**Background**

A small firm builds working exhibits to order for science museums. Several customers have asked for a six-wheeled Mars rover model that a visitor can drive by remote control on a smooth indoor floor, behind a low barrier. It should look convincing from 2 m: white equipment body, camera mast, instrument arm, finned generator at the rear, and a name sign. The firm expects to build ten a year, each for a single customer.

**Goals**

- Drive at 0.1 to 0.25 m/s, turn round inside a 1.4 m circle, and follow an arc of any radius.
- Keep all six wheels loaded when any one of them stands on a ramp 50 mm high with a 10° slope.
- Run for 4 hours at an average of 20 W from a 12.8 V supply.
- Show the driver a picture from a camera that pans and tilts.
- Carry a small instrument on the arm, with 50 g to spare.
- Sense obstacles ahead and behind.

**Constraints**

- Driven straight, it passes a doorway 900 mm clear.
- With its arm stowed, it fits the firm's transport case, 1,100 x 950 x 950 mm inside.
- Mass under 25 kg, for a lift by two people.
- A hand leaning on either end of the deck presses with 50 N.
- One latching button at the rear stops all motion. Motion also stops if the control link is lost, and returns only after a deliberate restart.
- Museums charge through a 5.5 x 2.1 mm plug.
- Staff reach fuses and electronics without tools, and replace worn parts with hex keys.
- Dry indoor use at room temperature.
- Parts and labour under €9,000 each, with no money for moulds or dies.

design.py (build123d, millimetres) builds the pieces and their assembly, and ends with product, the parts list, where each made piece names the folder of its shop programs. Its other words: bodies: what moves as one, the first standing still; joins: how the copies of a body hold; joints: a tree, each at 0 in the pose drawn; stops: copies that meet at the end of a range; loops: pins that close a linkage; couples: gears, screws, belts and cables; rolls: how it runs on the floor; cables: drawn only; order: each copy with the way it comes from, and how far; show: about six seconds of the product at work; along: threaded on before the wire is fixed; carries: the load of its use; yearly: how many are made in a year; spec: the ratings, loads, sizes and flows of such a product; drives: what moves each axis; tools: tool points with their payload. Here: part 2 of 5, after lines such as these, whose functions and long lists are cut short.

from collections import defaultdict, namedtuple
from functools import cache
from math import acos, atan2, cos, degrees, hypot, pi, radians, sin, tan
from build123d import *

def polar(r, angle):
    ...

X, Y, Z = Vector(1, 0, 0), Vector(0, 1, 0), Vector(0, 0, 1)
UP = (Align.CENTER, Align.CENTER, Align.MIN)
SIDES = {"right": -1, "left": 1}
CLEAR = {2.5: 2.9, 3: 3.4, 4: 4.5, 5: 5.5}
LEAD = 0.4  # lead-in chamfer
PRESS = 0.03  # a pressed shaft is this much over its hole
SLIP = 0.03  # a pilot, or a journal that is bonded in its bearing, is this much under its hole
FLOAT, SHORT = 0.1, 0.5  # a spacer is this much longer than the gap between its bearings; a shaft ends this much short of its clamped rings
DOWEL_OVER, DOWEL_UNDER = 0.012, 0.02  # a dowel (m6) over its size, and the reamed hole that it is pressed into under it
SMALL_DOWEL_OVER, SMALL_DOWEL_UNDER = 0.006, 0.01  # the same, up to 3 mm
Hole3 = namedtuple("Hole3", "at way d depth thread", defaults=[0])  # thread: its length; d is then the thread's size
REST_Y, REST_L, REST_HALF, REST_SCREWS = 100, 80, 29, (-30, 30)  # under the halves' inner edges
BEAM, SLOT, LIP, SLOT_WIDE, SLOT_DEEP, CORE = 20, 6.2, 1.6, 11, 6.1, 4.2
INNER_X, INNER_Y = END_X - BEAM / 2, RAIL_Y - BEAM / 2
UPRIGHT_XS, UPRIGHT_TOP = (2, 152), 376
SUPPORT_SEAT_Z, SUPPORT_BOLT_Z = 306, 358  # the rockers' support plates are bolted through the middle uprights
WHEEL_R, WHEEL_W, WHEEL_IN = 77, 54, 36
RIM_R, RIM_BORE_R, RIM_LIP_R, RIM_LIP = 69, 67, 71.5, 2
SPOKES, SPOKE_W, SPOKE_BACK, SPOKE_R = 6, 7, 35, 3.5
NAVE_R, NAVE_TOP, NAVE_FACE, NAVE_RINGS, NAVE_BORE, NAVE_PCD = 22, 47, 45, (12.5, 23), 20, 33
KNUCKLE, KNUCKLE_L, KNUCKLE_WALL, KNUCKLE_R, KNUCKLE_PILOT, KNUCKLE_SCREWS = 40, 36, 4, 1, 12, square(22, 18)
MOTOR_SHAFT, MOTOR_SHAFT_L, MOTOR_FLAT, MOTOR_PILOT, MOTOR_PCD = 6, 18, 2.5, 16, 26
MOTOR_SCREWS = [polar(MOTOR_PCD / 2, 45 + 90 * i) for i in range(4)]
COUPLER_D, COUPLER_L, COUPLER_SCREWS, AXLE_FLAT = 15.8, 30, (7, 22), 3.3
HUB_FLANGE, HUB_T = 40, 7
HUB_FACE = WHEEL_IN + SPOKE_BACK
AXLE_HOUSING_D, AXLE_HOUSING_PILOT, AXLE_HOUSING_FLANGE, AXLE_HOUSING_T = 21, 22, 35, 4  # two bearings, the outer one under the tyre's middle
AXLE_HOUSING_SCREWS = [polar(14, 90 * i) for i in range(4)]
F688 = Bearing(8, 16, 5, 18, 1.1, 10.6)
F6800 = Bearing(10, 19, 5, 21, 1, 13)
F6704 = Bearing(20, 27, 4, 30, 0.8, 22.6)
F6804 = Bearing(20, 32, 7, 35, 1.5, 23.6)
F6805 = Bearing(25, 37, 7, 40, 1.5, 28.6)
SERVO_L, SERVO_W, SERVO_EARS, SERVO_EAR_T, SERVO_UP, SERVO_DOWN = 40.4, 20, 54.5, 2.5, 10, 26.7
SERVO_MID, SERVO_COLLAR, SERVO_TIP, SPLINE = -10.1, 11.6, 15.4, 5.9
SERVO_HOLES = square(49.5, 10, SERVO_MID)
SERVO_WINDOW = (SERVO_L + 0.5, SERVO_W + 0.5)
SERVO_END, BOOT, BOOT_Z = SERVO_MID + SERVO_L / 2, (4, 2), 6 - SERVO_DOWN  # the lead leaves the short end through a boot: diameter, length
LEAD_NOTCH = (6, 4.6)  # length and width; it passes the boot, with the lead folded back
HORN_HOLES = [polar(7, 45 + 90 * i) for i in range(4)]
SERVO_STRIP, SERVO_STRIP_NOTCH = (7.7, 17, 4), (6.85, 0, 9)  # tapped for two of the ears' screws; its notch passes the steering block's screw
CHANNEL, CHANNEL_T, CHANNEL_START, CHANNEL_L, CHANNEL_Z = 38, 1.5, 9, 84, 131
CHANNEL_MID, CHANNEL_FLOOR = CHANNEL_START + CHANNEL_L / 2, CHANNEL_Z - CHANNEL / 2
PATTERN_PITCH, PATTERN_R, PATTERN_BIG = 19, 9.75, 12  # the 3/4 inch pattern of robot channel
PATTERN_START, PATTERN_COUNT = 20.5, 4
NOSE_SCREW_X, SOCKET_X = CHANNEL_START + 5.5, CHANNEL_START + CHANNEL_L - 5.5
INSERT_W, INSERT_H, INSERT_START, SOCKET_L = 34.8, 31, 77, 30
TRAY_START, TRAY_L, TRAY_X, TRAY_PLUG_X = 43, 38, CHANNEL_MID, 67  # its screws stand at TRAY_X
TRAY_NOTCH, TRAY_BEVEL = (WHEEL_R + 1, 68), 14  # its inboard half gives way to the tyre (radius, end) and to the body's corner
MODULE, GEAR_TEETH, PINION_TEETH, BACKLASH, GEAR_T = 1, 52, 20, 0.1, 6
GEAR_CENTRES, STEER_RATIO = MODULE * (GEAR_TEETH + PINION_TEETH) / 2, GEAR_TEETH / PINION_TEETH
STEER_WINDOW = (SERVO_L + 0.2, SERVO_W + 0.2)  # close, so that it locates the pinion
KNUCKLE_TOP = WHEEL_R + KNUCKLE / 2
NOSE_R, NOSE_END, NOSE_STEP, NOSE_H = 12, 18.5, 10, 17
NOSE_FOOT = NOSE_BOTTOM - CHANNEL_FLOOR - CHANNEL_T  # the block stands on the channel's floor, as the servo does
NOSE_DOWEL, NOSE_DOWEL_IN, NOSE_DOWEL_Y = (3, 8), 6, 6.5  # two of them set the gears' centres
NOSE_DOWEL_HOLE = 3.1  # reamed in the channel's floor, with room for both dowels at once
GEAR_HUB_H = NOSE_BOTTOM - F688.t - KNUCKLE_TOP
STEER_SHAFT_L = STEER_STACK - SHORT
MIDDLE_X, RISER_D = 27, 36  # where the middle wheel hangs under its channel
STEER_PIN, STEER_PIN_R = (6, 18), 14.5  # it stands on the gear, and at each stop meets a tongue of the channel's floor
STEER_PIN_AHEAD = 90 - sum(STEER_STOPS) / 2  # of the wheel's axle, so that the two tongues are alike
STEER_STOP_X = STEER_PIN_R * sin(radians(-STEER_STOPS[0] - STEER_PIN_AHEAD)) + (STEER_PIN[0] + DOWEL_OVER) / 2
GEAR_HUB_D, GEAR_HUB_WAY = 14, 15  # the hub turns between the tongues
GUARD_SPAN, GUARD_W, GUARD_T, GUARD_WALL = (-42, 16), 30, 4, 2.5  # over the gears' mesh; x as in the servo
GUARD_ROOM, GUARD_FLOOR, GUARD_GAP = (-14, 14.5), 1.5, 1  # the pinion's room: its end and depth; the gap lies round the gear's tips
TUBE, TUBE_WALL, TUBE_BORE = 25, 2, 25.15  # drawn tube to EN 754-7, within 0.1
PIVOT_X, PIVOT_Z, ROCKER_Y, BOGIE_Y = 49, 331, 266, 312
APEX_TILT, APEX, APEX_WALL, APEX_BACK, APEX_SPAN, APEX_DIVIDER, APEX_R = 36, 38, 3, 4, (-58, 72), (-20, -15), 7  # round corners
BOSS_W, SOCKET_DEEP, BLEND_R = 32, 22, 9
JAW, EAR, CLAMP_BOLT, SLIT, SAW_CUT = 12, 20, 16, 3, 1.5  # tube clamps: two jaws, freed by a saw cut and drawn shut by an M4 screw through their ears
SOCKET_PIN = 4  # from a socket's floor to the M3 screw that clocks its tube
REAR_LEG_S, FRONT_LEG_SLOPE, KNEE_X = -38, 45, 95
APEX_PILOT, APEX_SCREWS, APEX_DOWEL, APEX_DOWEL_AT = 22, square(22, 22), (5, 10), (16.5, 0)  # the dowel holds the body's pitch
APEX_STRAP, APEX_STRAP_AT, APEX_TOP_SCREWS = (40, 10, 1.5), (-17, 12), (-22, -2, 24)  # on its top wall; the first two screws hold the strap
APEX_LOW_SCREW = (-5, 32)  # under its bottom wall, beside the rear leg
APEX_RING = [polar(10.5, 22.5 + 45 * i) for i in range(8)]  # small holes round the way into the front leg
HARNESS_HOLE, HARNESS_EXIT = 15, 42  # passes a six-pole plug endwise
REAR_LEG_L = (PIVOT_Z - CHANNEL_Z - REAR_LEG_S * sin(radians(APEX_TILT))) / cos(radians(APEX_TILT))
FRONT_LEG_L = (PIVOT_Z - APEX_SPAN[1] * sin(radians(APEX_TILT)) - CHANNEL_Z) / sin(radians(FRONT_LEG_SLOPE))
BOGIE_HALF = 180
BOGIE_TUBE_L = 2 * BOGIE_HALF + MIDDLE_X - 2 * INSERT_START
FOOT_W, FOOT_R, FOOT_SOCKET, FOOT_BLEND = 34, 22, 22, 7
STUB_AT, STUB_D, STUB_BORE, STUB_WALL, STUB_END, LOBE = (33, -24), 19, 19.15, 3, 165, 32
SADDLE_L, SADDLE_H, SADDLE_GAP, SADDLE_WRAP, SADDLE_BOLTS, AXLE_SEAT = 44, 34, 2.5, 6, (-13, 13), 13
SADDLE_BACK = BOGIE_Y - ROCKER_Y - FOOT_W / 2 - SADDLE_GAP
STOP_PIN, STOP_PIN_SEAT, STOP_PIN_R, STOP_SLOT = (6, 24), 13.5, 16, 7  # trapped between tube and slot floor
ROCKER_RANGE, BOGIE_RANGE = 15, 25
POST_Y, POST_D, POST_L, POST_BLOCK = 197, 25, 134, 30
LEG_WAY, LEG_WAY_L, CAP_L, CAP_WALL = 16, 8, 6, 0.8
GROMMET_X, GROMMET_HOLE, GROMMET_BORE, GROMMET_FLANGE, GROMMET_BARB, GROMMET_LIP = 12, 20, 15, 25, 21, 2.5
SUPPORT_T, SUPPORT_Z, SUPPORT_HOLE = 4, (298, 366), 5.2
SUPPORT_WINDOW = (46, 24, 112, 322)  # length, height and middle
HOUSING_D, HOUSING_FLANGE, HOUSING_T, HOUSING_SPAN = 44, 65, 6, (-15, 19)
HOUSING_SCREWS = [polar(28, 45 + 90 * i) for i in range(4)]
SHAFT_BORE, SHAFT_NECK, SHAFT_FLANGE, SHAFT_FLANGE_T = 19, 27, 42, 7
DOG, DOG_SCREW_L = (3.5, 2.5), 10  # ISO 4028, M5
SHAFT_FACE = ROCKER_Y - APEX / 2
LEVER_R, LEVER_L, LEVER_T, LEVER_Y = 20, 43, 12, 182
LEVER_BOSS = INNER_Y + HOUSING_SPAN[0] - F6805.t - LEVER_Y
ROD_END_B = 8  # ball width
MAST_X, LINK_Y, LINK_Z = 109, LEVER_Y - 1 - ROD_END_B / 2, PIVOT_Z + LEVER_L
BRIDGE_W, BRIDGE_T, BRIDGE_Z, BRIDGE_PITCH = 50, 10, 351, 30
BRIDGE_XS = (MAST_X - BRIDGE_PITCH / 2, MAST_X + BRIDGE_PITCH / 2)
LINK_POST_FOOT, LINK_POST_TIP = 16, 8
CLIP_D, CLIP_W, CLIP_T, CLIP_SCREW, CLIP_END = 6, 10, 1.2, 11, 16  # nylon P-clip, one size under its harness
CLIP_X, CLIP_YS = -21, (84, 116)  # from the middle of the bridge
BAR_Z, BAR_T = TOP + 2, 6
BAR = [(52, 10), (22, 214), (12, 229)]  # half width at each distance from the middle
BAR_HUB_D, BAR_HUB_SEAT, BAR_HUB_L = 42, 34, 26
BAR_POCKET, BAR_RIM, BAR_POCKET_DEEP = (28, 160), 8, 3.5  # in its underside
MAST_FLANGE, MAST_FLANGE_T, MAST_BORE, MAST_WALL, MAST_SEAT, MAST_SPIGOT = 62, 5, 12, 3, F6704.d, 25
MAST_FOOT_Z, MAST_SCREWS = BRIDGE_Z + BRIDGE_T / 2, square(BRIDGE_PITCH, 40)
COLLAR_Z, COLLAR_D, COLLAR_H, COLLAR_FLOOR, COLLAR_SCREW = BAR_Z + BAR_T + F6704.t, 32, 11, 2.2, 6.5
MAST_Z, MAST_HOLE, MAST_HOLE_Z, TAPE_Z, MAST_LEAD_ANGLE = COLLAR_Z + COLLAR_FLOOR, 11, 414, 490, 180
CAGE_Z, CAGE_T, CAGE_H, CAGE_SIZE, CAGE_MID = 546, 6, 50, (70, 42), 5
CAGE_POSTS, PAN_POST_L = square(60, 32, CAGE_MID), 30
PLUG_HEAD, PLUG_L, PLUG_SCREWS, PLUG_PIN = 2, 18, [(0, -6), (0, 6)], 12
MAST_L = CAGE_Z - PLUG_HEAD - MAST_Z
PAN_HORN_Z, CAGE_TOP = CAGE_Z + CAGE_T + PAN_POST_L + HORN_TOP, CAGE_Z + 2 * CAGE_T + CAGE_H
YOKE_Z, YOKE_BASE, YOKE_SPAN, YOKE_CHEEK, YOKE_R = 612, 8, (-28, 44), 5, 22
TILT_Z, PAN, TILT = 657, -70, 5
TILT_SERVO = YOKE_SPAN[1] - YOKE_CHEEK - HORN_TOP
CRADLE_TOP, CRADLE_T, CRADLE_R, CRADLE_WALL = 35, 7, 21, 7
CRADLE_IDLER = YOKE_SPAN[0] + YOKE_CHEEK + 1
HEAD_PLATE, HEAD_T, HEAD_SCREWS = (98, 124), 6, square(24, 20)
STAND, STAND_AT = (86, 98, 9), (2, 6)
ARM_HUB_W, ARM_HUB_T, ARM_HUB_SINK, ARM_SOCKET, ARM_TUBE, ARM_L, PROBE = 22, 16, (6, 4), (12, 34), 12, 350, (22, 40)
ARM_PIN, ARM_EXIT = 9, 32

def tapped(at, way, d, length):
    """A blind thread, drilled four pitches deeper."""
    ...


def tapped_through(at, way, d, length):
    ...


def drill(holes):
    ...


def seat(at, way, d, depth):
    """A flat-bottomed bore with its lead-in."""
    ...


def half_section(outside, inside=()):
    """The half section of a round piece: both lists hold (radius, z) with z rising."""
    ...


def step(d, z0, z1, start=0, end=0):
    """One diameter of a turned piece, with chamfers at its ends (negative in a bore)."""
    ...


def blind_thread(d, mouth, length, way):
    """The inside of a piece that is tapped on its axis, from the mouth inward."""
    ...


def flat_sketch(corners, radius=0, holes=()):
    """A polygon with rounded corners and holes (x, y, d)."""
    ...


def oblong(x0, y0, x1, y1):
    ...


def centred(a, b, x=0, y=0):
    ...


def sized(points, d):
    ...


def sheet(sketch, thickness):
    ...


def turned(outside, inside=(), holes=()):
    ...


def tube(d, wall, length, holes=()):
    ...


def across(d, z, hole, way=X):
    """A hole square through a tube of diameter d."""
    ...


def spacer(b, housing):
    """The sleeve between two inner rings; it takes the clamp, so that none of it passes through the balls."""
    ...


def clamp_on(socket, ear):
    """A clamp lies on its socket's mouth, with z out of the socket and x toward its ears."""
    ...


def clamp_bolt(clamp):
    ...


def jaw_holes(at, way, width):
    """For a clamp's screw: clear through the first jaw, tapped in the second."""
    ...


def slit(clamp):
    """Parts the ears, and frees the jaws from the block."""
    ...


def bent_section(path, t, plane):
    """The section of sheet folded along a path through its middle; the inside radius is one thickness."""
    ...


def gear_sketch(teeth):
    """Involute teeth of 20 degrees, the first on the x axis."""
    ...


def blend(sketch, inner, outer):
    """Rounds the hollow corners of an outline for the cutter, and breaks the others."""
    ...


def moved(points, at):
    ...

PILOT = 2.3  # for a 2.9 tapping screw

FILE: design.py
# ---------------------------------------------------------------- wheels and drives

RIM_OUTSIDE = step(2 * RIM_R, 0, WHEEL_W - RIM_LIP, 1) + step(2 * RIM_LIP_R, WHEEL_W - RIM_LIP, WHEEL_W, 0, LEAD)
RIM_HOLLOW = [(RIM_BORE_R + 0.5, 0), (RIM_BORE_R, 0.5), (RIM_BORE_R, SPOKE_BACK),
              (NAVE_BORE / 2 + LEAD, SPOKE_BACK), (NAVE_BORE / 2, SPOKE_BACK + LEAD)]
RIM_DISH = [(NAVE_BORE / 2, NAVE_TOP), (NAVE_RINGS[1], NAVE_TOP), (RIM_BORE_R - 1, WHEEL_W - 2), (RIM_BORE_R + 1, WHEEL_W)]
NAVE_HOLES = [polar(NAVE_PCD / 2, 60 * i) for i in range(SPOKES)]
RIM_HOLES = [Hole3((x, y, NAVE_FACE), -Z, CLEAR[3], NAVE_FACE - SPOKE_BACK) for x, y in NAVE_HOLES]


def rim_windows():
    with BuildSketch() as windows:
        Circle(RIM_BORE_R - 0.2)
        Circle(NAVE_R, mode=Mode.SUBTRACT)
        with PolarLocations(0, SPOKES):
            Rectangle(WHEEL_R, SPOKE_W, align=(Align.MIN, Align.CENTER), mode=Mode.SUBTRACT)
        flanks = windows.edges().filter_by(GeomType.LINE)
        fillet(windows.vertices().filter_by(lambda v: any(e.distance_to(v) < 0.01 for e in flanks)), SPOKE_R + 1)
    return windows.sketch


def make_rim():
    with BuildPart() as rim:
        revolve(half_section(RIM_OUTSIDE, RIM_HOLLOW + RIM_DISH), Axis.Z)
        extrude(rim_windows(), amount=WHEEL_W, dir=Z, mode=Mode.SUBTRACT)
        with BuildSketch(Plane.XY.offset(NAVE_FACE)):  # the screw heads' seat
            Circle(NAVE_RINGS[1])
            Circle(NAVE_RINGS[0], mode=Mode.SUBTRACT)
        extrude(amount=WHEEL_W, mode=Mode.SUBTRACT)
        drill(RIM_HOLES)
    return rim.part


AXLE_HOUSING_SPAN = (KNUCKLE / 2 - KNUCKLE_WALL + FLOAT + F688.t, HUB_FACE - HUB_T - 3)
AXLE_HOUSING_L = AXLE_HOUSING_SPAN[1] - AXLE_HOUSING_SPAN[0]
AXLE_HOUSING_FACE = KNUCKLE / 2 + AXLE_HOUSING_T
AXLE_HOUSING_OUTSIDE = (step(AXLE_HOUSING_PILOT - SLIP, AXLE_HOUSING_SPAN[0], KNUCKLE / 2, LEAD)
                        + step(AXLE_HOUSING_FLANGE, KNUCKLE / 2, AXLE_HOUSING_FACE, LEAD)
                        + step(AXLE_HOUSING_D, AXLE_HOUSING_FACE, AXLE_HOUSING_SPAN[1], 0, LEAD))
AXLE_HOUSING_INSIDE = step(F688.bonded_seat, *AXLE_HOUSING_SPAN, -0.3, -0.3)
AXLE_HOUSING_HOLES = [Hole3((x, y, AXLE_HOUSING_FACE), -Z, CLEAR[3], AXLE_HOUSING_T) for x, y in AXLE_HOUSING_SCREWS]


def make_axle_housing():  # carries the wheel, so that the gearmotor's shaft takes torque only
    return turned(AXLE_HOUSING_OUTSIDE, AXLE_HOUSING_INSIDE, AXLE_HOUSING_HOLES)


def make_axle_spacer():
    return spacer(F688, AXLE_HOUSING_L)


AXLE_START, AXLE_SHOULDER = KNUCKLE / 2 - KNUCKLE_WALL - COUPLER_L / 2 + 1, AXLE_HOUSING_SPAN[1] + FLOAT + F688.t
HUB_OUTSIDE = (step(F688.d, AXLE_START, AXLE_SHOULDER, LEAD) + step(F688.ring, AXLE_SHOULDER, HUB_FACE - HUB_T)
               + step(HUB_FLANGE, HUB_FACE - HUB_T, HUB_FACE, LEAD) + step(NAVE_BORE - SLIP, HUB_FACE, HUB_FACE + 4, 0, LEAD))
HUB_INSIDE = [(0, AXLE_START), (0, HUB_FACE - 3.4), (4, HUB_FACE - 1), (4, HUB_FACE + 4)]
HUB_HOLES = [tapped_through((x, y, HUB_FACE), -Z, 3, HUB_T) for x, y in NAVE_HOLES]
HUB_FLAT = (AXLE_START + 2, AXLE_START + 11)


def make_wheel_hub():
    with BuildPart() as hub:
        revolve(half_section(HUB_OUTSIDE, HUB_INSIDE), Axis.Z)
        drill(HUB_HOLES)
        with Locations((AXLE_FLAT, 0, HUB_FLAT[0])):  # for the set screw
            Box(2, F688.d, HUB_FLAT[1] - HUB_FLAT[0], align=(Align.MIN, Align.CENTER, Align.MIN), mode=Mode.SUBTRACT)
    return hub.part


COUPLER_OUTSIDE = step(COUPLER_D, 0, COUPLER_L - 1, LEAD) + step(F688.ring, COUPLER_L - 1, COUPLER_L + FLOAT)
COUPLER_INSIDE = (step(MOTOR_SHAFT, 0, COUPLER_L / 2 - 1.15, -LEAD) + step(F688.d - 0.2, COUPLER_L / 2 - 0.6, COUPLER_L / 2)
                  + step(F688.d, COUPLER_L / 2, COUPLER_L + FLOAT, 0, -LEAD))
COUPLER_HOLES = [tapped_through((COUPLER_D / 2, 0, z), -X, 4, COUPLER_D / 2 - 1.5) for z in COUPLER_SCREWS]


def make_coupler():
    return turned(COUPLER_OUTSIDE, COUPLER_INSIDE, COUPLER_HOLES)


KNUCKLE_HOLES = ([Hole3((x, y, KNUCKLE / 2), -Z, 6, KNUCKLE_WALL) for x, y in MOTOR_SCREWS]  # the driver's way to the motor screws
                 + [tapped_through((x, y, KNUCKLE / 2), -Z, 3, KNUCKLE_WALL) for x, y in AXLE_HOUSING_SCREWS]
                 + [Hole3((x, y, -KNUCKLE / 2), Z, CLEAR[3], KNUCKLE_WALL) for x, y in MOTOR_SCREWS]
                 + [tapped_through((x, KNUCKLE / 2, z), -Y, 3, KNUCKLE_WALL) for x, z in KNUCKLE_SCREWS])


def make_knuckle():
    with BuildPart() as knuckle:
        with BuildSketch(Plane.YZ):
            RectangleRounded(KNUCKLE, KNUCKLE, KNUCKLE_R)
            Rectangle(KNUCKLE - 2 * KNUCKLE_WALL, KNUCKLE - 2 * KNUCKLE_WALL, mode=Mode.SUBTRACT)
        extrude(amount=KNUCKLE_L / 2, both=True)
        seat((0, 0, KNUCKLE / 2), -Z, AXLE_HOUSING_PILOT, KNUCKLE_WALL)
        seat((0, 0, -KNUCKLE / 2), Z, MOTOR_PILOT, KNUCKLE_WALL)
        seat((0, KNUCKLE / 2, 0), -Y, KNUCKLE_PILOT, KNUCKLE_WALL)
        drill(KNUCKLE_HOLES)
    return knuckle.part


# ---------------------------------------------------------------- steering

GEAR_OUTSIDE = step(MODULE * (GEAR_TEETH + 2), 0, GEAR_T) + step(GEAR_HUB_D, GEAR_T, GEAR_HUB_H - 3) + step(F688.ring, GEAR_HUB_H - 3, GEAR_HUB_H)
GEAR_INSIDE = step(F688.d, 0, GEAR_HUB_H, -LEAD)
GEAR_HOLES = [Hole3((x, y, GEAR_T), -Z, CLEAR[3], GEAR_T) for x, y in KNUCKLE_SCREWS]
# A corner uses one of the two seats, by the way that it steers; the gear is screwed on with its dowel toward the wheel
GEAR_PINS = {k: Hole3((*polar(STEER_PIN_R, k * (STEER_PIN_AHEAD - 90)), GEAR_T), -Z, STEER_PIN[0] - DOWEL_UNDER, GEAR_T) for k in (-1, 1)}


def make_steering_gear():
    with BuildPart() as gear:
        revolve(half_section(GEAR_OUTSIDE, GEAR_INSIDE), Axis.Z)
        extrude(gear_sketch(GEAR_TEETH), amount=GEAR_HUB_H, dir=Z, mode=Mode.INTERSECT)
        drill([*GEAR_HOLES, *GEAR_PINS.values()])
    return gear.part


STEER_SHAFT_OUTSIDE = (step(KNUCKLE_PILOT - SLIP, -3, 0, LEAD) + step(F688.d + PRESS, 0, GEAR_HUB_H - 2)
                       + step(F688.d, GEAR_HUB_H - 1, STEER_SHAFT_L, 0, LEAD))
STEER_SHAFT_INSIDE = [(0, -3)] + blind_thread(4, STEER_SHAFT_L, 9, -1)[::-1]


def make_steering_shaft():
    return turned(STEER_SHAFT_OUTSIDE, STEER_SHAFT_INSIDE)


def make_steering_spacer():
    return spacer(F688, NOSE_H)


def side_threads(x, heights):
    return [tapped((x, s * INSERT_W / 2, z), Y * -s, 3, 5.5) for s in (-1, 1) for z in heights]


NOSE_HOLES = side_threads(NOSE_SCREW_X, (INSERT_H / 2 - PATTERN_R, INSERT_H / 2 + PATTERN_R)) + [tapped((NOSE_SCREW_X, 0, -NOSE_FOOT), Z, 4, 8)]
NOSE_DOWELS = [(NOSE_SCREW_X, s * NOSE_DOWEL_Y) for s in (-1, 1)]
NOSE_DOWEL_SEATS = [Hole3((x, y, -NOSE_FOOT), Z, NOSE_DOWEL[0] - SMALL_DOWEL_UNDER, NOSE_DOWEL[1]) for x, y in NOSE_DOWELS]
NOSE_LEAD_WAY = Hole3((NOSE_END, 0, INSERT_H), -Z, 8, INSERT_H - NOSE_H)  # room for the servo's lead to turn up


def nose_outline():
    with BuildSketch() as outline:
        Circle(NOSE_R)
        Polygon(polar(NOSE_R, -120), (4.5, -INSERT_W / 2), (NOSE_END, -INSERT_W / 2), (NOSE_END, INSERT_W / 2), (4.5, INSERT_W / 2),
                polar(NOSE_R, 120), align=None)
    return outline.sketch


def nose_foot_outline():
    return flat_sketch(oblong(NOSE_STEP, -INSERT_H / 2, NOSE_END, INSERT_H / 2))


def make_steering_block():
    with BuildPart() as block:
        extrude(nose_outline(), amount=INSERT_H, dir=Z)
        extrude(nose_foot_outline(), amount=NOSE_FOOT, dir=-Z)
        with Locations((NOSE_STEP, 0, NOSE_H)):
            Box(40, 40, INSERT_H, align=(Align.MAX, Align.CENTER, Align.MIN), mode=Mode.SUBTRACT)
        seat((0, 0, NOSE_H), -Z, F688.bonded_seat, NOSE_H)
        seat((0, 0, 0), Z, F688.bonded_seat, NOSE_H)
        drill(NOSE_HOLES + NOSE_DOWEL_SEATS + [NOSE_LEAD_WAY])
    return block.part


def make_servo_strip():
    with BuildPart() as strip:
        extrude(flat_sketch(centred(*SERVO_STRIP[:2]), 1, [SERVO_STRIP_NOTCH]), amount=SERVO_STRIP[2], dir=Z)
        drill([tapped_through((0, y, 0), Z, 3, SERVO_STRIP[2]) for _, y in SERVO_HOLES[:2]])
    return strip.part


def make_steering_guard():
    """Covers the gears' mesh from the sides and from below; z runs down from the channel's floor."""
    (far, near), half, (end, deep) = GUARD_SPAN, GUARD_W / 2, GUARD_ROOM
    with BuildPart() as guard:
        extrude(flat_sketch(oblong(far, -half, near, half), 2), amount=GUARD_T, dir=Z)
        extrude(flat_sketch(oblong(end - GUARD_WALL, -half, near, half), 2), amount=deep + GUARD_FLOOR, dir=Z)
        extrude(flat_sketch(oblong(end, GUARD_WALL - half, near + 4, half - GUARD_WALL), 2), amount=deep, dir=Z, mode=Mode.SUBTRACT)
        extrude(flat_sketch(centred(*SERVO_WINDOW, SERVO_MID)), amount=SERVO_UP - SERVO_EAR_T - CHANNEL_T + 0.5, dir=Z, mode=Mode.SUBTRACT)
        with Locations((GEAR_CENTRES, 0, 0)):  # the gear's way
            Cylinder(MODULE * (GEAR_TEETH + 2) / 2 + GUARD_GAP, 3 * deep, mode=Mode.SUBTRACT)
        drill([tapped_through((x, y, 0), Z, 3, GUARD_T) for x, y in SERVO_HOLES[:2]]
              + [Hole3((0, 0, 0), Z, 8, deep + GUARD_FLOOR)])  # the last one makes room for the pinion's screw
    return guard.part


RISER_H = CHANNEL_FLOOR - KNUCKLE_TOP
RISER_OUTSIDE = step(KNUCKLE_PILOT - SLIP, -3, 0, LEAD) + step(RISER_D, 0, RISER_H, 0, LEAD)
RISER_HOLES = [Hole3((x, y, RISER_H), -Z, CLEAR[3], RISER_H) for x, y in KNUCKLE_SCREWS]


def make_riser():
    return turned(RISER_OUTSIDE, holes=RISER_HOLES)


def pattern(centres):
    """The robot channel's hole pattern about each large hole: (x, height above the middle, d)."""
    ring = [(x + dx, dz) for x in centres for dx, dz in (polar(PATTERN_R, a) for a in (45, 90, 135, 225, 270, 315))]
    between = {x + s * PATTERN_PITCH / 2 for x in centres for s in (-1, 1)}
    return [(x, 0, PATTERN_BIG) for x in centres] + sized(ring + [(x, 0) for x in sorted(between) if x > NOSE_SCREW_X], CLEAR[3])


CHANNEL_FIXINGS = [(SOCKET_X, 0, CLEAR[4])] + [(x, s * PATTERN_R, CLEAR[3]) for x in (NOSE_SCREW_X, TRAY_X, SOCKET_X) for s in (-1, 1)]
CHANNEL_WALL = CHANNEL_FIXINGS + [(x, z, d) for x, z, d in pattern([PATTERN_START + PATTERN_PITCH * i for i in range(PATTERN_COUNT)])
                                  if all(hypot(x - u, z - v) > (d + size) / 2 + CHANNEL_T for u, v, size in CHANNEL_FIXINGS)]
CHANNEL_DOWEL_HOLES = [Hole3((x, y, -CHANNEL / 2), Z, NOSE_DOWEL_HOLE, CHANNEL_T) for x, y in NOSE_DOWELS]
CHANNEL_SPAN, TRAY_SPAN = (CHANNEL_START, CHANNEL_START + CHANNEL_L), (TRAY_START, TRAY_START + TRAY_L)
TRAY_WALL = [(TRAY_X, s * PATTERN_R, CLEAR[3]) for s in (-1, 1)] + [
    (x, z, d) for x, z, d in pattern([TRAY_PLUG_X]) if hypot(x, z + CHANNEL_Z - WHEEL_R) > TRAY_NOTCH[0] + d / 2 + CHANNEL_T]
STEER_SERVO_HOLES = [(GEAR_CENTRES - x, y) for x, y in SERVO_HOLES]
CHANNELS = {  # span, holes in each wall, holes and windows in the floor
    "corner_channel": (CHANNEL_SPAN, CHANNEL_WALL, sized(STEER_SERVO_HOLES, CLEAR[3]) + [(NOSE_SCREW_X, 0, CLEAR[4])],
                       [(GEAR_CENTRES - SERVO_MID, *STEER_WINDOW)]),
    "middle_channel": (CHANNEL_SPAN, CHANNEL_WALL, sized(moved(KNUCKLE_SCREWS, (MIDDLE_X, 0)), CLEAR[3]) + [(CHANNEL_MID + 6, 0, PATTERN_BIG)], []),
    "plug_tray": (TRAY_SPAN, TRAY_WALL, [], []),
}


def channel(span, wall, floor, windows):
    """Open side up; the origin lies level with the middle of its walls."""
    h = (CHANNEL - CHANNEL_T) / 2
    with BuildPart() as piece:
        extrude(bent_section([(-h, CHANNEL / 2), (-h, -h), (h, -h), (h, CHANNEL / 2)], CHANNEL_T, Plane.YZ.offset(span[0])),
                amount=span[1] - span[0], dir=X)
        with BuildSketch(Plane.XZ):
            for d in {hole[2] for hole in wall}:
                with Locations(*[hole[:2] for hole in wall if hole[2] == d]):
                    Circle(d / 2)
        extrude(amount=CHANNEL, both=True, mode=Mode.SUBTRACT)
        drill([Hole3((x, y, -CHANNEL / 2), Z, d, CHANNEL_T) for x, y, d in floor])
        for x, a, b in windows:
            with Locations((x, 0, -CHANNEL / 2)):
                Box(a, b, CHANNEL_T, align=UP, mode=Mode.SUBTRACT)
    return piece.part


def make_corner_channel():
    with BuildPart() as piece:
        add(channel(*CHANNELS["corner_channel"]))
        with Locations((STEER_STOP_X, 0, -CHANNEL / 2)):  # the steering's stops
            Box(CHANNEL_START - STEER_STOP_X, INSERT_H, CHANNEL_T, align=(Align.MIN, Align.CENTER, Align.MIN))
        Cylinder(GEAR_HUB_WAY / 2, CHANNEL, mode=Mode.SUBTRACT)
        drill(CHANNEL_DOWEL_HOLES)
    return piece.part


def make_middle_channel():
    return channel(*CHANNELS["middle_channel"])


@cache
def make_plug_tray():  # the right one; -y is inboard
    top, end = CHANNEL / 2, TRAY_SPAN[1]
    with BuildPart() as tray:
        add(channel(*CHANNELS["plug_tray"]))
        with BuildSketch(Plane.XZ):
            with Locations((0, WHEEL_R - CHANNEL_Z)):
                Circle(TRAY_NOTCH[0])
            Rectangle(2 * TRAY_NOTCH[1], 2 * CHANNEL, mode=Mode.INTERSECT)
            Polygon((end - TRAY_BEVEL, top), (end, top - TRAY_BEVEL), (end, top), align=None)
        extrude(amount=CHANNEL / 2, dir=-Y, mode=Mode.SUBTRACT)
    return tray.part


def make_left_plug_tray():
    with BuildPart() as tray:
        add(mirror(make_plug_tray(), Plane.XZ, mode=Mode.PRIVATE))
    return tray.part


# ---------------------------------------------------------------- rockers and bogies

BOLT = 4.1  # a close hole for an M4 cross bolt
SOCKET_BORE = Hole3(Z * SOCKET_L, -Z, TUBE_BORE, SOCKET_L)
SOCKET_CLAMP = clamp_on(SOCKET_BORE, Y)
SOCKET_JAWS = jaw_holes(clamp_bolt(SOCKET_CLAMP) - X * (INSERT_W / 2), X, INSERT_W)
SOCKET_HOLES = ([Hole3((-INSERT_W / 2, 0, SOCKET_X - INSERT_START), X, BOLT, INSERT_W), *SOCKET_JAWS]
                + [tapped((s * INSERT_W / 2, k * PATTERN_R, SOCKET_X - INSERT_START), X * -s, 3, 5.3) for s in (-1, 1) for k in (-1, 1)])


def socket_outline():
    w, h = INSERT_W / 2, INSERT_H / 2
    return flat_sketch([(3 - w, -h), (w - 3, -h), (w, 3 - h), (w, EAR), (-w, EAR), (-w, 3 - h)], 1)


def make_tube_socket():
    with BuildPart() as socket:
        extrude(socket_outline(), amount=SOCKET_L, dir=Z)
        seat(*SOCKET_BORE[:4])
        slit(SOCKET_CLAMP)
        drill(SOCKET_HOLES)
    return socket.part


def boss(start, angle, length, ear):
    """The outline of a tube's boss that runs from start at that angle, with its ears to the left (1) or to the right (-1)."""
    right, left = (EAR if ear == s else BOSS_W / 2 for s in (-1, 1))
    return moved([(x * cos(radians(angle)) - y * sin(radians(angle)), x * sin(radians(angle)) + y * cos(radians(angle)))
                  for x, y in oblong(0, -right, length, left)], start)


def along(start, angle, distance, z=0):
    return Vector(*start, z) + Vector(polar(distance, angle))


def leg_socket(start, angle, width):
    return Hole3(along(start, angle, SOCKET_DEEP, width / 2), -Vector(polar(1, angle)), TUBE_BORE, SOCKET_DEEP)


def leg_clamp(socket, ear):
    return clamp_on(socket, socket.way.cross(Z) * ear)


def leg_pin(socket, width):
    """The thread for the screw that clocks the tube, in the block's upper face."""
    return tapped_through(socket.at + socket.way * (SOCKET_DEEP - SOCKET_PIN) + Z * (width / 2), -Z, 3, 8)


KNEE_SOCKET = leg_socket((KNEE_X, 0), FRONT_LEG_SLOPE, INSERT_W)
KNEE_CLAMP, KNEE_PIN = leg_clamp(KNEE_SOCKET, -1), leg_pin(KNEE_SOCKET, INSERT_W)

KNEE_JAWS = jaw_holes(clamp_bolt(KNEE_CLAMP) + Z * (INSERT_W / 2), -Z, INSERT_W)
KNEE_HOLES = ([Hole3((SOCKET_X, 0, INSERT_W), -Z, BOLT, INSERT_W), *KNEE_JAWS, KNEE_PIN]
              + [tapped((SOCKET_X, k * PATTERN_R, z), way, 3, 5.3) for z, way in ((0, Z), (INSERT_W, -Z)) for k in (-1, 1)])


def knee_outline():
    _, low, high, _ = boss((KNEE_X, 0), FRONT_LEG_SLOPE, SOCKET_DEEP, -1)
    h = INSERT_H / 2
    return flat_sketch([(INSERT_START, -h), (low[0] - low[1] - h, -h), low, high, (INSERT_START, h - 2)], 1.5)


def make_knee():
    with BuildPart() as knee:
        extrude(knee_outline(), amount=INSERT_W, dir=Z)
        seat(*KNEE_SOCKET[:4])
        slit(KNEE_CLAMP)
        drill(KNEE_HOLES)
    return knee.part


APEX_LEGS = [((REAR_LEG_S, -APEX / 2), -90), ((APEX_SPAN[1], 0), APEX_TILT - FRONT_LEG_SLOPE)]  # where each tube starts, and its direction
APEX_EARS = (-1, 1)
APEX_SOCKETS = [leg_socket(start, angle, APEX) for start, angle in APEX_LEGS]
APEX_CLAMPS = [leg_clamp(socket, ear) for socket, ear in zip(APEX_SOCKETS, APEX_EARS)]
APEX_BOLTS, APEX_PINS = [clamp_bolt(clamp) + Z * (APEX / 2) for clamp in APEX_CLAMPS], [leg_pin(socket, APEX) for socket in APEX_SOCKETS]
APEX_HOLES = ([Hole3((x, y, APEX_BACK), -Z, CLEAR[3], APEX_BACK) for x, y in APEX_SCREWS] + [Hole3(p, -Z, CLEAR[4], APEX / 2) for p in APEX_BOLTS]
              + [tapped_through(p - Z * APEX, Z, 4, APEX / 2) for p in APEX_BOLTS] + APEX_PINS)
APEX_DOWEL_HOLE = Hole3((*APEX_DOWEL_AT, 0), Z, APEX_DOWEL[0] + 0.05, APEX_BACK)
APEX_WALL_HOLES = ([tapped_through((x, APEX / 2, APEX_STRAP_AT[1]), -Y, 3, 8) for x in APEX_TOP_SCREWS]
                   + [tapped_through((APEX_LOW_SCREW[0], -APEX / 2, APEX_LOW_SCREW[1]), Y, 3, APEX_WALL)])
APEX_WAYS = ([Hole3((GROMMET_X, -APEX / 2, APEX / 2), Y, GROMMET_HOLE, APEX_WALL + 1)]
             + [s._replace(d=LEG_WAY, depth=SOCKET_DEEP + LEG_WAY_L) for s in APEX_SOCKETS])
APEX_RING_HOLES = [Hole3(APEX_CLAMPS[1].from_local_coords((*p, -SOCKET_DEEP)), APEX_SOCKETS[1].way, 3, LEG_WAY_L + 1) for p in APEX_RING]


def apex_outline():
    (_, rear_a, rear_b, _), (_, front_a, front_b, _) = (boss(*leg, SOCKET_DEEP, ear) for leg, ear in zip(APEX_LEGS, APEX_EARS))
    h, (s0, s1) = APEX / 2, APEX_SPAN
    chin = (front_a[0] + (h + front_a[1]) * tan(radians(APEX_LEGS[1][1])), -h)  # the bottom wall runs level up to the front leg's mouth
    with BuildSketch() as outline:
        Polygon((s0, h), rear_a, rear_b, (rear_b[0], -h), chin, front_b, (s1, h), align=None)
        fillet(outline.vertices().sort_by_distance((s0, h))[0], APEX_R + APEX_WALL)
    return blend(outline.sketch, BLEND_R, 1)


def apex_pockets():
    h = APEX / 2 - APEX_WALL
    with BuildSketch() as pockets:
        for x0, x1 in ((APEX_SPAN[0] + APEX_WALL, APEX_DIVIDER[0]), (APEX_DIVIDER[1], APEX_SPAN[1] - APEX_WALL - 2)):
            with Locations(((x0 + x1) / 2, 0)):
                RectangleRounded(x1 - x0, 2 * h, APEX_R)
    return pockets.sketch


@cache
def make_right_apex():
    with BuildPart() as apex:
        extrude(apex_outline(), amount=APEX, dir=Z)
        extrude(Pos(0, 0, APEX_BACK) * apex_pockets(), amount=APEX, dir=Z, mode=Mode.SUBTRACT)
        seat((0, 0, 0), Z, APEX_PILOT, APEX_BACK)
        for socket, clamp in zip(APEX_SOCKETS, APEX_CLAMPS):
            seat(*socket[:4])
            slit(clamp)
        drill(APEX_HOLES + APEX_WAYS + APEX_RING_HOLES + APEX_WALL_HOLES + [APEX_DOWEL_HOLE])
    return apex.part


def make_left_apex():
    with BuildPart() as apex:
        add(mirror(make_right_apex(), Plane.XY, mode=Mode.PRIVATE))
    return apex.part


def make_apex_strap():
    holes = [(x - APEX_STRAP_AT[0], 0, CLEAR[3]) for x in APEX_TOP_SCREWS[:2]]
    return sheet(flat_sketch(centred(*APEX_STRAP[:2]), 1, holes), APEX_STRAP[2])


LEG_ANGLE = 90 - APEX_TILT
FOOT_BORE = leg_socket(polar(FOOT_SOCKET, LEG_ANGLE), LEG_ANGLE, FOOT_W)
FOOT_CLAMP, FOOT_PIN = leg_clamp(FOOT_BORE, -1), leg_pin(FOOT_BORE, FOOT_W)
STUB_BOLT = Vector(STUB_AT[0], STUB_AT[1] - LOBE / 2, FOOT_W / 2)
FOOT_JAWS = jaw_holes(clamp_bolt(FOOT_CLAMP) + Z * (FOOT_W / 2), -Z, FOOT_W)
FOOT_HOLES = [*FOOT_JAWS, FOOT_PIN, Hole3(STUB_BOLT, Y, BOLT, LOBE / 2),
              tapped_through(STUB_BOLT + Y * (LOBE / 2), Y, 4, LOBE / 2 + 6)]
STOP_SLOT_DEEP = 8.5


def foot_outline():
    with BuildSketch() as outline:
        Circle(FOOT_R)
        Polygon(*boss((0, 0), LEG_ANGLE, FOOT_SOCKET + SOCKET_DEEP, -1), align=None)
        (x0, y0), (x1, _), (_, y1), _ = centred(LOBE - 4, LOBE, *STUB_AT)
        Polygon(polar(FOOT_R, -135), (x0 - 10, y0), (x1, y0), (x1, y1), (0, 4), align=None)
    return blend(outline.sketch, FOOT_BLEND, 2)


def stop_slot():
    """The bogie's dowel meets its ends at the ends of the bogie's swing."""
    sweep = BOGIE_RANGE - degrees((STOP_SLOT - STOP_PIN[0]) / 2 / STOP_PIN_R)
    with BuildSketch() as slot:
        SlotArc(CenterArc((0, 0), STOP_PIN_R, 180 - sweep, 2 * sweep, mode=Mode.PRIVATE), STOP_SLOT)
    return slot.sketch


def make_foot():
    with BuildPart() as foot:
        extrude(foot_outline(), amount=FOOT_W, dir=Z)
        for z, way in ((0, Z), (FOOT_W, -Z)):  # alike on both faces, so that one foot serves both sides
            extrude(Pos(0, 0, z) * stop_slot(), amount=STOP_SLOT_DEEP, dir=way, mode=Mode.SUBTRACT)
            seat((0, 0, z), way, F6800.bonded_seat, FOOT_W)
            seat((*STUB_AT, z), way, STUB_BORE, FOOT_W)
        seat(*FOOT_BORE[:4])
        slit(FOOT_CLAMP)
        drill(FOOT_HOLES)
    return foot.part


SADDLE_HOLES = [Hole3((0, SADDLE_H / 2, SADDLE_L / 2 + x), -Y, BOLT, SADDLE_H) for x in SADDLE_BOLTS] + [
    Hole3((AXLE_SEAT / 2 - SADDLE_BACK, SADDLE_H / 2, SADDLE_L / 2), -Y, 6, SADDLE_H / 2 - 4)]  # the last one opens into the axle's seat
SADDLE_AXLE = Hole3((-SADDLE_BACK, 0, SADDLE_L / 2), X, F6800.d, SADDLE_BACK - TUBE / 2 + 2)
SADDLE_PIN = Hole3((-SADDLE_BACK, 0, SADDLE_L / 2 - STOP_PIN_R), X, STOP_PIN[0] - DOWEL_UNDER, SADDLE_BACK - TUBE / 2 + 1)


def saddle_outline():
    return flat_sketch(oblong(-SADDLE_BACK, -SADDLE_H / 2, SADDLE_WRAP, SADDLE_H / 2), 2)


def make_saddle():
    with BuildPart() as saddle:
        extrude(saddle_outline(), amount=SADDLE_L, dir=Z)
        seat((0, 0, SADDLE_L), -Z, TUBE_BORE, SADDLE_L)
        seat(*SADDLE_AXLE[:4])
        drill(SADDLE_HOLES + [SADDLE_PIN])
    return saddle.part


AXLE_STACK = SADDLE_GAP + FOOT_W + F6800.t + FLOAT  # to the far face of the inboard inner ring
AXLE_END = AXLE_STACK - SHORT
AXLE_OUTSIDE = (step(F6800.d + PRESS, -AXLE_SEAT, 0, LEAD) + step(F6800.ring, 0, SADDLE_GAP - F6800.t)
                + step(F6800.d, SADDLE_GAP - F6800.t, AXLE_END, 0, LEAD))
AXLE_INSIDE = [(0, -AXLE_SEAT)] + blind_thread(5, AXLE_END, 10, -1)[::-1]


def make_bogie_axle():
    return turned(AXLE_OUTSIDE, AXLE_INSIDE)


def make_bogie_spacer():
    return spacer(F6800, FOOT_W)


def pin_holes(length):
    """For the screws that clock a leg; they lie alike on both sides, so that one tube serves both rockers."""
    return [across(TUBE, z, 3.1) for z in (SOCKET_PIN, length - SOCKET_PIN)]


REAR_TUBE_L = REAR_LEG_L - APEX / 2 - FOOT_SOCKET
STUB_L = ROCKER_Y + FOOT_W / 2 - STUB_END
TUBES = {  # diameter, wall, length, holes
    "rear_leg": (TUBE, TUBE_WALL, REAR_TUBE_L, pin_holes(REAR_TUBE_L)),
    "front_leg": (TUBE, TUBE_WALL, FRONT_LEG_L, pin_holes(FRONT_LEG_L) + [Hole3((TUBE / 2, 0, FRONT_LEG_L - HARNESS_EXIT), -X, HARNESS_HOLE, TUBE / 2)]),
    "bogie_tube": (TUBE, TUBE_WALL, BOGIE_TUBE_L, [across(TUBE, z, BOLT) for z in (SOCKET_X - INSERT_START, BOGIE_TUBE_L - SOCKET_X + INSERT_START)]
                   + [across(TUBE, BOGIE_HALF - INSERT_START + x, BOLT, Y) for x in SADDLE_BOLTS]),
    "stub": (STUB_D, STUB_WALL, STUB_L, [across(STUB_D, FOOT_W / 2, BOLT), across(STUB_D, ROCKER_Y + FOOT_W / 2 - POST_Y, 5.1)]),
    "arm_tube": (ARM_TUBE, 1, ARM_L, [across(ARM_TUBE, ARM_PIN, 3.1), Hole3((ARM_TUBE / 2, 0, ARM_EXIT), -X, 6, ARM_TUBE / 2)]),
}


def make_rear_leg():
    return tube(*TUBES["rear_leg"])


def make_front_leg():
    return tube(*TUBES["front_leg"])


def make_bogie_tube():
    return tube(*TUBES["bogie_tube"])


def make_stub():
    return tube(*TUBES["stub"])


POST_BLOCK_HOLES = [Hole3((0, -POST_BLOCK / 2, POST_BLOCK / 2), Y, 5.1, POST_BLOCK)]


def post_block_outline():
    return flat_sketch(centred(POST_BLOCK, POST_BLOCK), 2)


def make_post_block():
    with BuildPart() as block:
        extrude(post_block_outline(), amount=POST_BLOCK, dir=Z)
        seat((0, 0, POST_BLOCK), -Z, STUB_BORE, POST_BLOCK)
        drill(POST_BLOCK_HOLES)
    return block.part


POST_OUTSIDE = step(POST_D, 0, POST_L, LEAD, 2)
POST_INSIDE = blind_thread(5, 0, 17, 1) + [(0, POST_L)]


def make_stop_post():
    return turned(POST_OUTSIDE, POST_INSIDE)


# ---------------------------------------------------------------- rocker bearings and differential

def make_support_plate():
    holes = ([(x, SUPPORT_BOLT_Z, SUPPORT_HOLE) for x in UPRIGHT_XS] + sized(moved(HOUSING_SCREWS, (PIVOT_X, PIVOT_Z)), CLEAR[4])
             + [(PIVOT_X, PIVOT_Z, HOUSING_D + 0.2)] + [(x, BRIDGE_Z, CLEAR[5]) for x in BRIDGE_XS])
    with BuildSketch() as outline:
        add(flat_sketch(oblong(UPRIGHT_XS[0] - BEAM / 2, SUPPORT_Z[0], UPRIGHT_XS[1] + BEAM / 2, SUPPORT_Z[1]), 4, holes))
        with Locations(*[(x, SUPPORT_SEAT_Z - 10) for x in UPRIGHT_XS]):  # these forks land on the lower bolts
            SlotCenterToCenter(20, SUPPORT_HOLE, rotation=90, mode=Mode.SUBTRACT)
        fillet([v for v in outline.vertices().group_by(Axis.Y)[0] if min(abs(v.X - x) for x in UPRIGHT_XS) < SUPPORT_HOLE], 2)
        with Locations(SUPPORT_WINDOW[2:]):
            RectangleRounded(*SUPPORT_WINDOW[:2], 6, mode=Mode.SUBTRACT)
    return sheet(outline.sketch, SUPPORT_T)


HOUSING_OUTSIDE = (step(HOUSING_D, HOUSING_SPAN[0], 0, LEAD) + step(HOUSING_FLANGE, 0, HOUSING_T, 0, LEAD)
                   + step(HOUSING_D, HOUSING_T, HOUSING_SPAN[1], 0, LEAD))
HOUSING_INSIDE = step(F6805.seat, *HOUSING_SPAN, -0.3, -0.3)
HOUSING_HOLES = [tapped_through((x, y, 0), Z, 4, HOUSING_T) for x, y in HOUSING_SCREWS]


def make_bearing_housing():
    return turned(HOUSING_OUTSIDE, HOUSING_INSIDE, HOUSING_HOLES)


SHAFT_END, SHAFT_SHOULDER = LEVER_Y - 1 - SHAFT_FACE, INNER_Y + HOUSING_SPAN[1] + F6805.t - SHAFT_FACE
SHAFT_OUTSIDE = (step(F6805.d - SLIP, SHAFT_END, SHAFT_SHOULDER, LEAD) + step(SHAFT_NECK, SHAFT_SHOULDER, -SHAFT_FLANGE_T)
                 + step(SHAFT_FLANGE, -SHAFT_FLANGE_T, 0, LEAD) + step(APEX_PILOT - SLIP, 0, APEX_BACK - 0.5, 0, LEAD))
SHAFT_INSIDE = step(SHAFT_BORE, SHAFT_END, APEX_BACK - 0.5, -0.3, -0.3)
SHAFT_THREADS = [tapped_through((x, y, 0), -Z, 3, SHAFT_FLANGE_T) for x, y in APEX_SCREWS]
SHAFT_DOWEL_HOLE = Hole3((*APEX_DOWEL_AT, 0), -Z, APEX_DOWEL[0] - DOWEL_UNDER, SHAFT_FLANGE_T)
SHAFT_HOLES = [across(F6805.d, LEVER_Y + LEVER_T / 2 - SHAFT_FACE, DOG[0] + 0.1, Vector(polar(1, s * APEX_TILT)))
               for s in SIDES.values()]  # take the dogs of the lever's screws, one pair on the right side and one on the left


def make_rocker_shaft():
    return turned(SHAFT_OUTSIDE, SHAFT_INSIDE, SHAFT_THREADS + SHAFT_HOLES + [SHAFT_DOWEL_HOLE])


LEVER_HOLES = ([tapped_through((0, LEVER_L, LEVER_T), -Z, 5, LEVER_T)]
               + [tapped_through((s * LEVER_R, 0, LEVER_T / 2), X * -s, 5, LEVER_R - F6805.d / 2 + 1.5) for s in (-1, 1)])


def lever_outline():
    with BuildSketch() as outline:
        half = [(LEVER_R / 2, 3 - LEVER_R), (LEVER_R, -8), (LEVER_R, 8), (6, LEVER_L + 6)]
        Polygon(*half, *[(-x, y) for x, y in half[::-1]], align=None)
        fillet(outline.vertices(), 6)
    return outline.sketch


def make_lever():
    with BuildPart() as lever:
        extrude(lever_outline(), amount=LEVER_T, dir=Z)
        Cylinder(F6805.ring / 2, LEVER_BOSS, align=UP)  # bears on the inner ring only
        seat((0, 0, LEVER_BOSS), -Z, F6805.d, LEVER_BOSS)
        drill(LEVER_HOLES)
    return lever.part


BRIDGE_L = 2 * (INNER_Y - SUPPORT_T)
REST_POINTS = [(0, s * REST_Y + y) for s in (-1, 1) for y in REST_SCREWS]
CLIP_POINTS = [(CLIP_X + CLIP_SCREW, s * y) for s in (-1, 1) for y in CLIP_YS]
BRIDGE_HOLES = ([tapped_through((x, y, BRIDGE_T / 2), -Z, 4, BRIDGE_T) for x, y in MAST_SCREWS + REST_POINTS + CLIP_POINTS]
                + [tapped((x - MAST_X, s * BRIDGE_L / 2, 0), Y * -s, 5, 14) for x in BRIDGE_XS for s in (-1, 1)]
                + [Hole3((0, y, BRIDGE_T / 2), -Z, MAST_BORE, BRIDGE_T) for y in (-LINK_Y, 0, LINK_Y)])  # for the head's leads and the links' screws


def make_bridge():  # carries the mast, and both links' push on the bar
    with BuildPart() as bridge:
        Box(BRIDGE_W, BRIDGE_L, BRIDGE_T)
        drill(BRIDGE_HOLES)
    return bridge.part


LINK_POST_L = BAR_Z - LINK_Z - ROD_END_B / 2
LINK_POST_OUTSIDE = [(LINK_POST_TIP / 2, 0)] + step(LINK_POST_FOOT, LINK_POST_L / 2, LINK_POST_L)
LINK_POST_INSIDE = step(5.2, 0, LINK_POST_L)


def make_link_post():
    return turned(LINK_POST_OUTSIDE, LINK_POST_INSIDE)


BAR_HOLES = [tapped_through((0, s * LINK_Y, 0), Z, 5, BAR_T) for s in (-1, 1)]
BAR_LINES = [(s * (BAR_HUB_SEAT / 2 + 3), s * (LINK_Y - 6)) for s in (-1, 1)] + [(s * (LINK_Y + 6), s * (BAR[-1][1] - 3)) for s in (-1, 1)]


def bar_outline():
    half = [(x, -y) for x, y in BAR[::-1]] + BAR
    return flat_sketch(half + [(-x, -y) for x, y in half], 12)


def bar_pockets():
    (wide, near), (narrow, far) = BAR[:2]
    half = [(wide + (narrow - wide) * (y - near) / (far - near) - BAR_RIM, y) for y in BAR_POCKET]
    return [flat_sketch([(s * x, s * y) for x, y in half + [(-x, y) for x, y in half[::-1]]], 7) for s in (-1, 1)]


def make_differential_bar():
    with BuildPart() as bar:
        extrude(bar_outline(), amount=BAR_T, dir=Z)
        for pocket in bar_pockets():
            extrude(pocket, amount=BAR_POCKET_DEEP, dir=Z, mode=Mode.SUBTRACT)
        seat((0, 0, 0), Z, BAR_HUB_SEAT, BAR_T)
        drill(BAR_HOLES)
        for y0, y1 in BAR_LINES:  # the line along its back
            with Locations((0, (y0 + y1) / 2, BAR_T)):
                Box(0.3, abs(y1 - y0), 0.6, mode=Mode.SUBTRACT)
    return bar.part


BAR_HUB_OUTSIDE = step(BAR_HUB_D, -BAR_HUB_L, 0, LEAD) + step(BAR_HUB_SEAT - SLIP, 0, BAR_T, 0, LEAD)
BAR_HUB_INSIDE = step(F6804.seat, -BAR_HUB_L, F6804.B - BAR_HUB_L, -0.3) + step(F6704.seat, F6804.B - BAR_HUB_L, BAR_T, 0, -0.3)


def make_bar_hub():  # bonded into the bar, so that nothing squeezes the thin bearing inside it
    return turned(BAR_HUB_OUTSIDE, BAR_HUB_INSIDE)


# ---------------------------------------------------------------- mast and head

MAST_SHOULDER, MAST_FOOT_H = BAR_Z - BAR_HUB_L - F6804.t - MAST_FOOT_Z, MAST_Z + MAST_SPIGOT - MAST_FOOT_Z
MAST_FOOT_OUTSIDE = (step(MAST_FLANGE, 0, MAST_FLANGE_T, LEAD, LEAD) + step(F6804.ring, MAST_FLANGE_T, MAST_SHOULDER)
                     + step(F6704.d - SLIP, MAST_SHOULDER, MAST_FOOT_H, 0, LEAD))
MAST_FOOT_INSIDE = step(MAST_BORE, 0, MAST_FOOT_H, -1, -1)
MAST_FOOT_HOLES = [Hole3((x, y, MAST_FLANGE_T), -Z, CLEAR[4], MAST_FLANGE_T) for x, y in MAST_SCREWS] + [
    tapped_through((0, s * F6704.d / 2, COLLAR_Z + COLLAR_SCREW - MAST_FOOT_Z), Y * -s, 4, 5) for s in (-1, 1)] + [
    Hole3((-F6704.d / 2, 0, MAST_HOLE_Z - MAST_FOOT_Z), X, MAST_HOLE, F6704.d / 2 - 2)]  # the head's leads come in here


def make_mast_foot():
    return turned(MAST_FOOT_OUTSIDE, MAST_FOOT_INSIDE, MAST_FOOT_HOLES)


COLLAR_OUTSIDE = step(F6704.ring, 0, 0.8) + step(COLLAR_D, 0.8, COLLAR_H, 0, 1)
COLLAR_INSIDE = step(F6704.d + 0.1, 0, COLLAR_FLOOR) + step(TUBE_BORE, COLLAR_FLOOR, COLLAR_H, 0, -LEAD)
COLLAR_HOLES = [across(COLLAR_D, COLLAR_SCREW, BOLT)]


def make_mast_collar():
    return turned(COLLAR_OUTSIDE, COLLAR_INSIDE, COLLAR_HOLES)


MAST_INSIDE = (step(MAST_SEAT, 0, MAST_SPIGOT + 1, -0.3) + step(TUBE - 2 * MAST_WALL, MAST_SPIGOT + 1, MAST_L - PLUG_L - 1)
               + step(MAST_SEAT, MAST_L - PLUG_L - 1, MAST_L, 0, -0.3))  # both ends are bored for their spigots
MAST_HOLES = [across(TUBE, COLLAR_SCREW - COLLAR_FLOOR, BOLT), across(TUBE, MAST_L - PLUG_PIN, 3.1),
              Hole3((0, -TUBE / 2, MAST_HOLE_Z - MAST_Z), Y, MAST_HOLE, TUBE / 2 - 5)]


def make_mast():
    return turned(step(TUBE, 0, MAST_L), MAST_INSIDE, MAST_HOLES)


PLUG_OUTSIDE = step(MAST_SEAT - SLIP, -PLUG_L, 0, LEAD) + step(TUBE, 0, PLUG_HEAD)
PLUG_HOLES = ([tapped((y, x, PLUG_HEAD), -Z, 3, 7) for x, y in PLUG_SCREWS]
              + [tapped_through((-MAST_SEAT / 2, 0, -PLUG_PIN), X, 3, MAST_SEAT)])


def make_mast_plug():
    return turned(PLUG_OUTSIDE, holes=PLUG_HOLES)


PAN_POSTS = [(-x, y) for x, y in SERVO_HOLES]


def cage_outline(screws=()):
    return flat_sketch(centred(*CAGE_SIZE, CAGE_MID), 3, sized(screws, CLEAR[3]))


def make_lower_cage_plate():
    return sheet(cage_outline(CAGE_POSTS + PAN_POSTS + PLUG_SCREWS), CAGE_T)


def make_upper_cage_plate():
    with BuildPart() as plate:
        extrude(cage_outline(CAGE_POSTS), amount=CAGE_T, dir=Z)
        seat((0, 0, CAGE_T), -Z, F6704.seat, CAGE_T)
    return plate.part


SPINDLE_FLOAT = 1  # under its shoulder: the spindle seats on the horn alone, and is bonded into its bearing where it stands
SPINDLE_L, SPINDLE_SHOULDER = YOKE_Z - PAN_HORN_Z, CAGE_TOP + F6704.t + SPINDLE_FLOAT - PAN_HORN_Z
SPINDLE_OUTSIDE = step(F6704.d - SLIP, 0, SPINDLE_SHOULDER, LEAD) + step(F6704.ring, SPINDLE_SHOULDER, SPINDLE_L)
SPINDLE_INSIDE = step(6.5, 0, SPINDLE_L)
SPINDLE_HOLES = [Hole3((x, y, SPINDLE_L), -Z, 3.2, SPINDLE_L) for x, y in HORN_HOLES]


def make_pan_spindle():
    return turned(SPINDLE_OUTSIDE, SPINDLE_INSIDE, SPINDLE_HOLES)


def make_yoke():
    """The origin is where the pan axis meets its underside; the camera looks along x, and the tilt axis runs along y."""
    height = TILT_Z - YOKE_Z
    with BuildPart() as yoke:
        with BuildSketch():
            with Locations((0, sum(YOKE_SPAN) / 2)):
                Rectangle(2 * YOKE_R, YOKE_SPAN[1] - YOKE_SPAN[0])
        extrude(amount=YOKE_BASE)
        for y in (YOKE_SPAN[0] + YOKE_CHEEK, YOKE_SPAN[1]):
            with BuildSketch(Plane.XZ.offset(-y)):
                with Locations((0, height)):
                    Circle(YOKE_R)
                Polygon((-YOKE_R, 0), (YOKE_R, 0), (YOKE_R, YOKE_BASE + 4), (YOKE_R - 9, height - 14), (9 - YOKE_R, height - 14),
                        (-YOKE_R, YOKE_BASE + 4), align=None)
            extrude(amount=YOKE_CHEEK)
        drill([Hole3((x, y, 0), Z, CLEAR[3], YOKE_BASE) for x, y in HORN_HOLES] + [Hole3((0, YOKE_SPAN[0], height), Y, 5.3, YOKE_CHEEK)]
              + [Hole3((x, YOKE_SPAN[1], height + z), -Y, CLEAR[3], YOKE_CHEEK) for x, z in HORN_HOLES]
              + [Hole3((0, YOKE_SPAN[1], height), -Y, 7, YOKE_CHEEK)])
    return yoke.part


def make_cradle():
    """The origin lies on the tilt axis, over the mast."""
    back = SERVO_MID - SERVO_EARS / 2 - 3
    with BuildPart() as cradle:
        with BuildSketch(Plane.XY.offset(CRADLE_TOP - CRADLE_T)):
            Polygon(*oblong(-CRADLE_R, CRADLE_IDLER, CRADLE_R, TILT_SERVO), align=None)
        extrude(amount=CRADLE_T)
        with BuildSketch(Plane.XZ.offset(-TILT_SERVO)):  # the servo's wall
            Circle(CRADLE_R)
            Polygon((back, -14), (0, -CRADLE_R), (0, 0), (CRADLE_R, 0), (CRADLE_R, CRADLE_TOP), (-CRADLE_R, CRADLE_TOP), (back, 14), align=None)
            with Locations((SERVO_MID, 0)):
                Rectangle(*SERVO_WINDOW, mode=Mode.SUBTRACT)
            with Locations((SERVO_END, 0)):  # for the servo's lead
                SlotOverall(2 * LEAD_NOTCH[0], LEAD_NOTCH[1], mode=Mode.SUBTRACT)
            with Locations(*SERVO_HOLES):
                Circle(1.5, mode=Mode.SUBTRACT)  # tapped M3
        extrude(amount=CRADLE_WALL)
        with BuildSketch(Plane.XZ.offset(-CRADLE_IDLER - CRADLE_WALL)):  # the idler cheek
            Circle(12)
            Polygon((-12, 0), (12, 0), (CRADLE_R, CRADLE_TOP), (-CRADLE_R, CRADLE_TOP), align=None)
            Circle(2.5, mode=Mode.SUBTRACT)  # for an M4 insert
        extrude(amount=CRADLE_WALL)
        drill([Hole3((x, y, CRADLE_TOP), -Z, PILOT, CRADLE_T) for x, y in HEAD_SCREWS])
    return cradle.part


def make_head_plate():
    return sheet(flat_sketch(centred(*HEAD_PLATE), 2, sized(HEAD_SCREWS, CLEAR[3]) + sized(STAND_SCREWS, CLEAR[3])), HEAD_T)


STAND_SCREWS = [(STAND_AT[0] + 26, s * 14) for s in (-1, 1)]
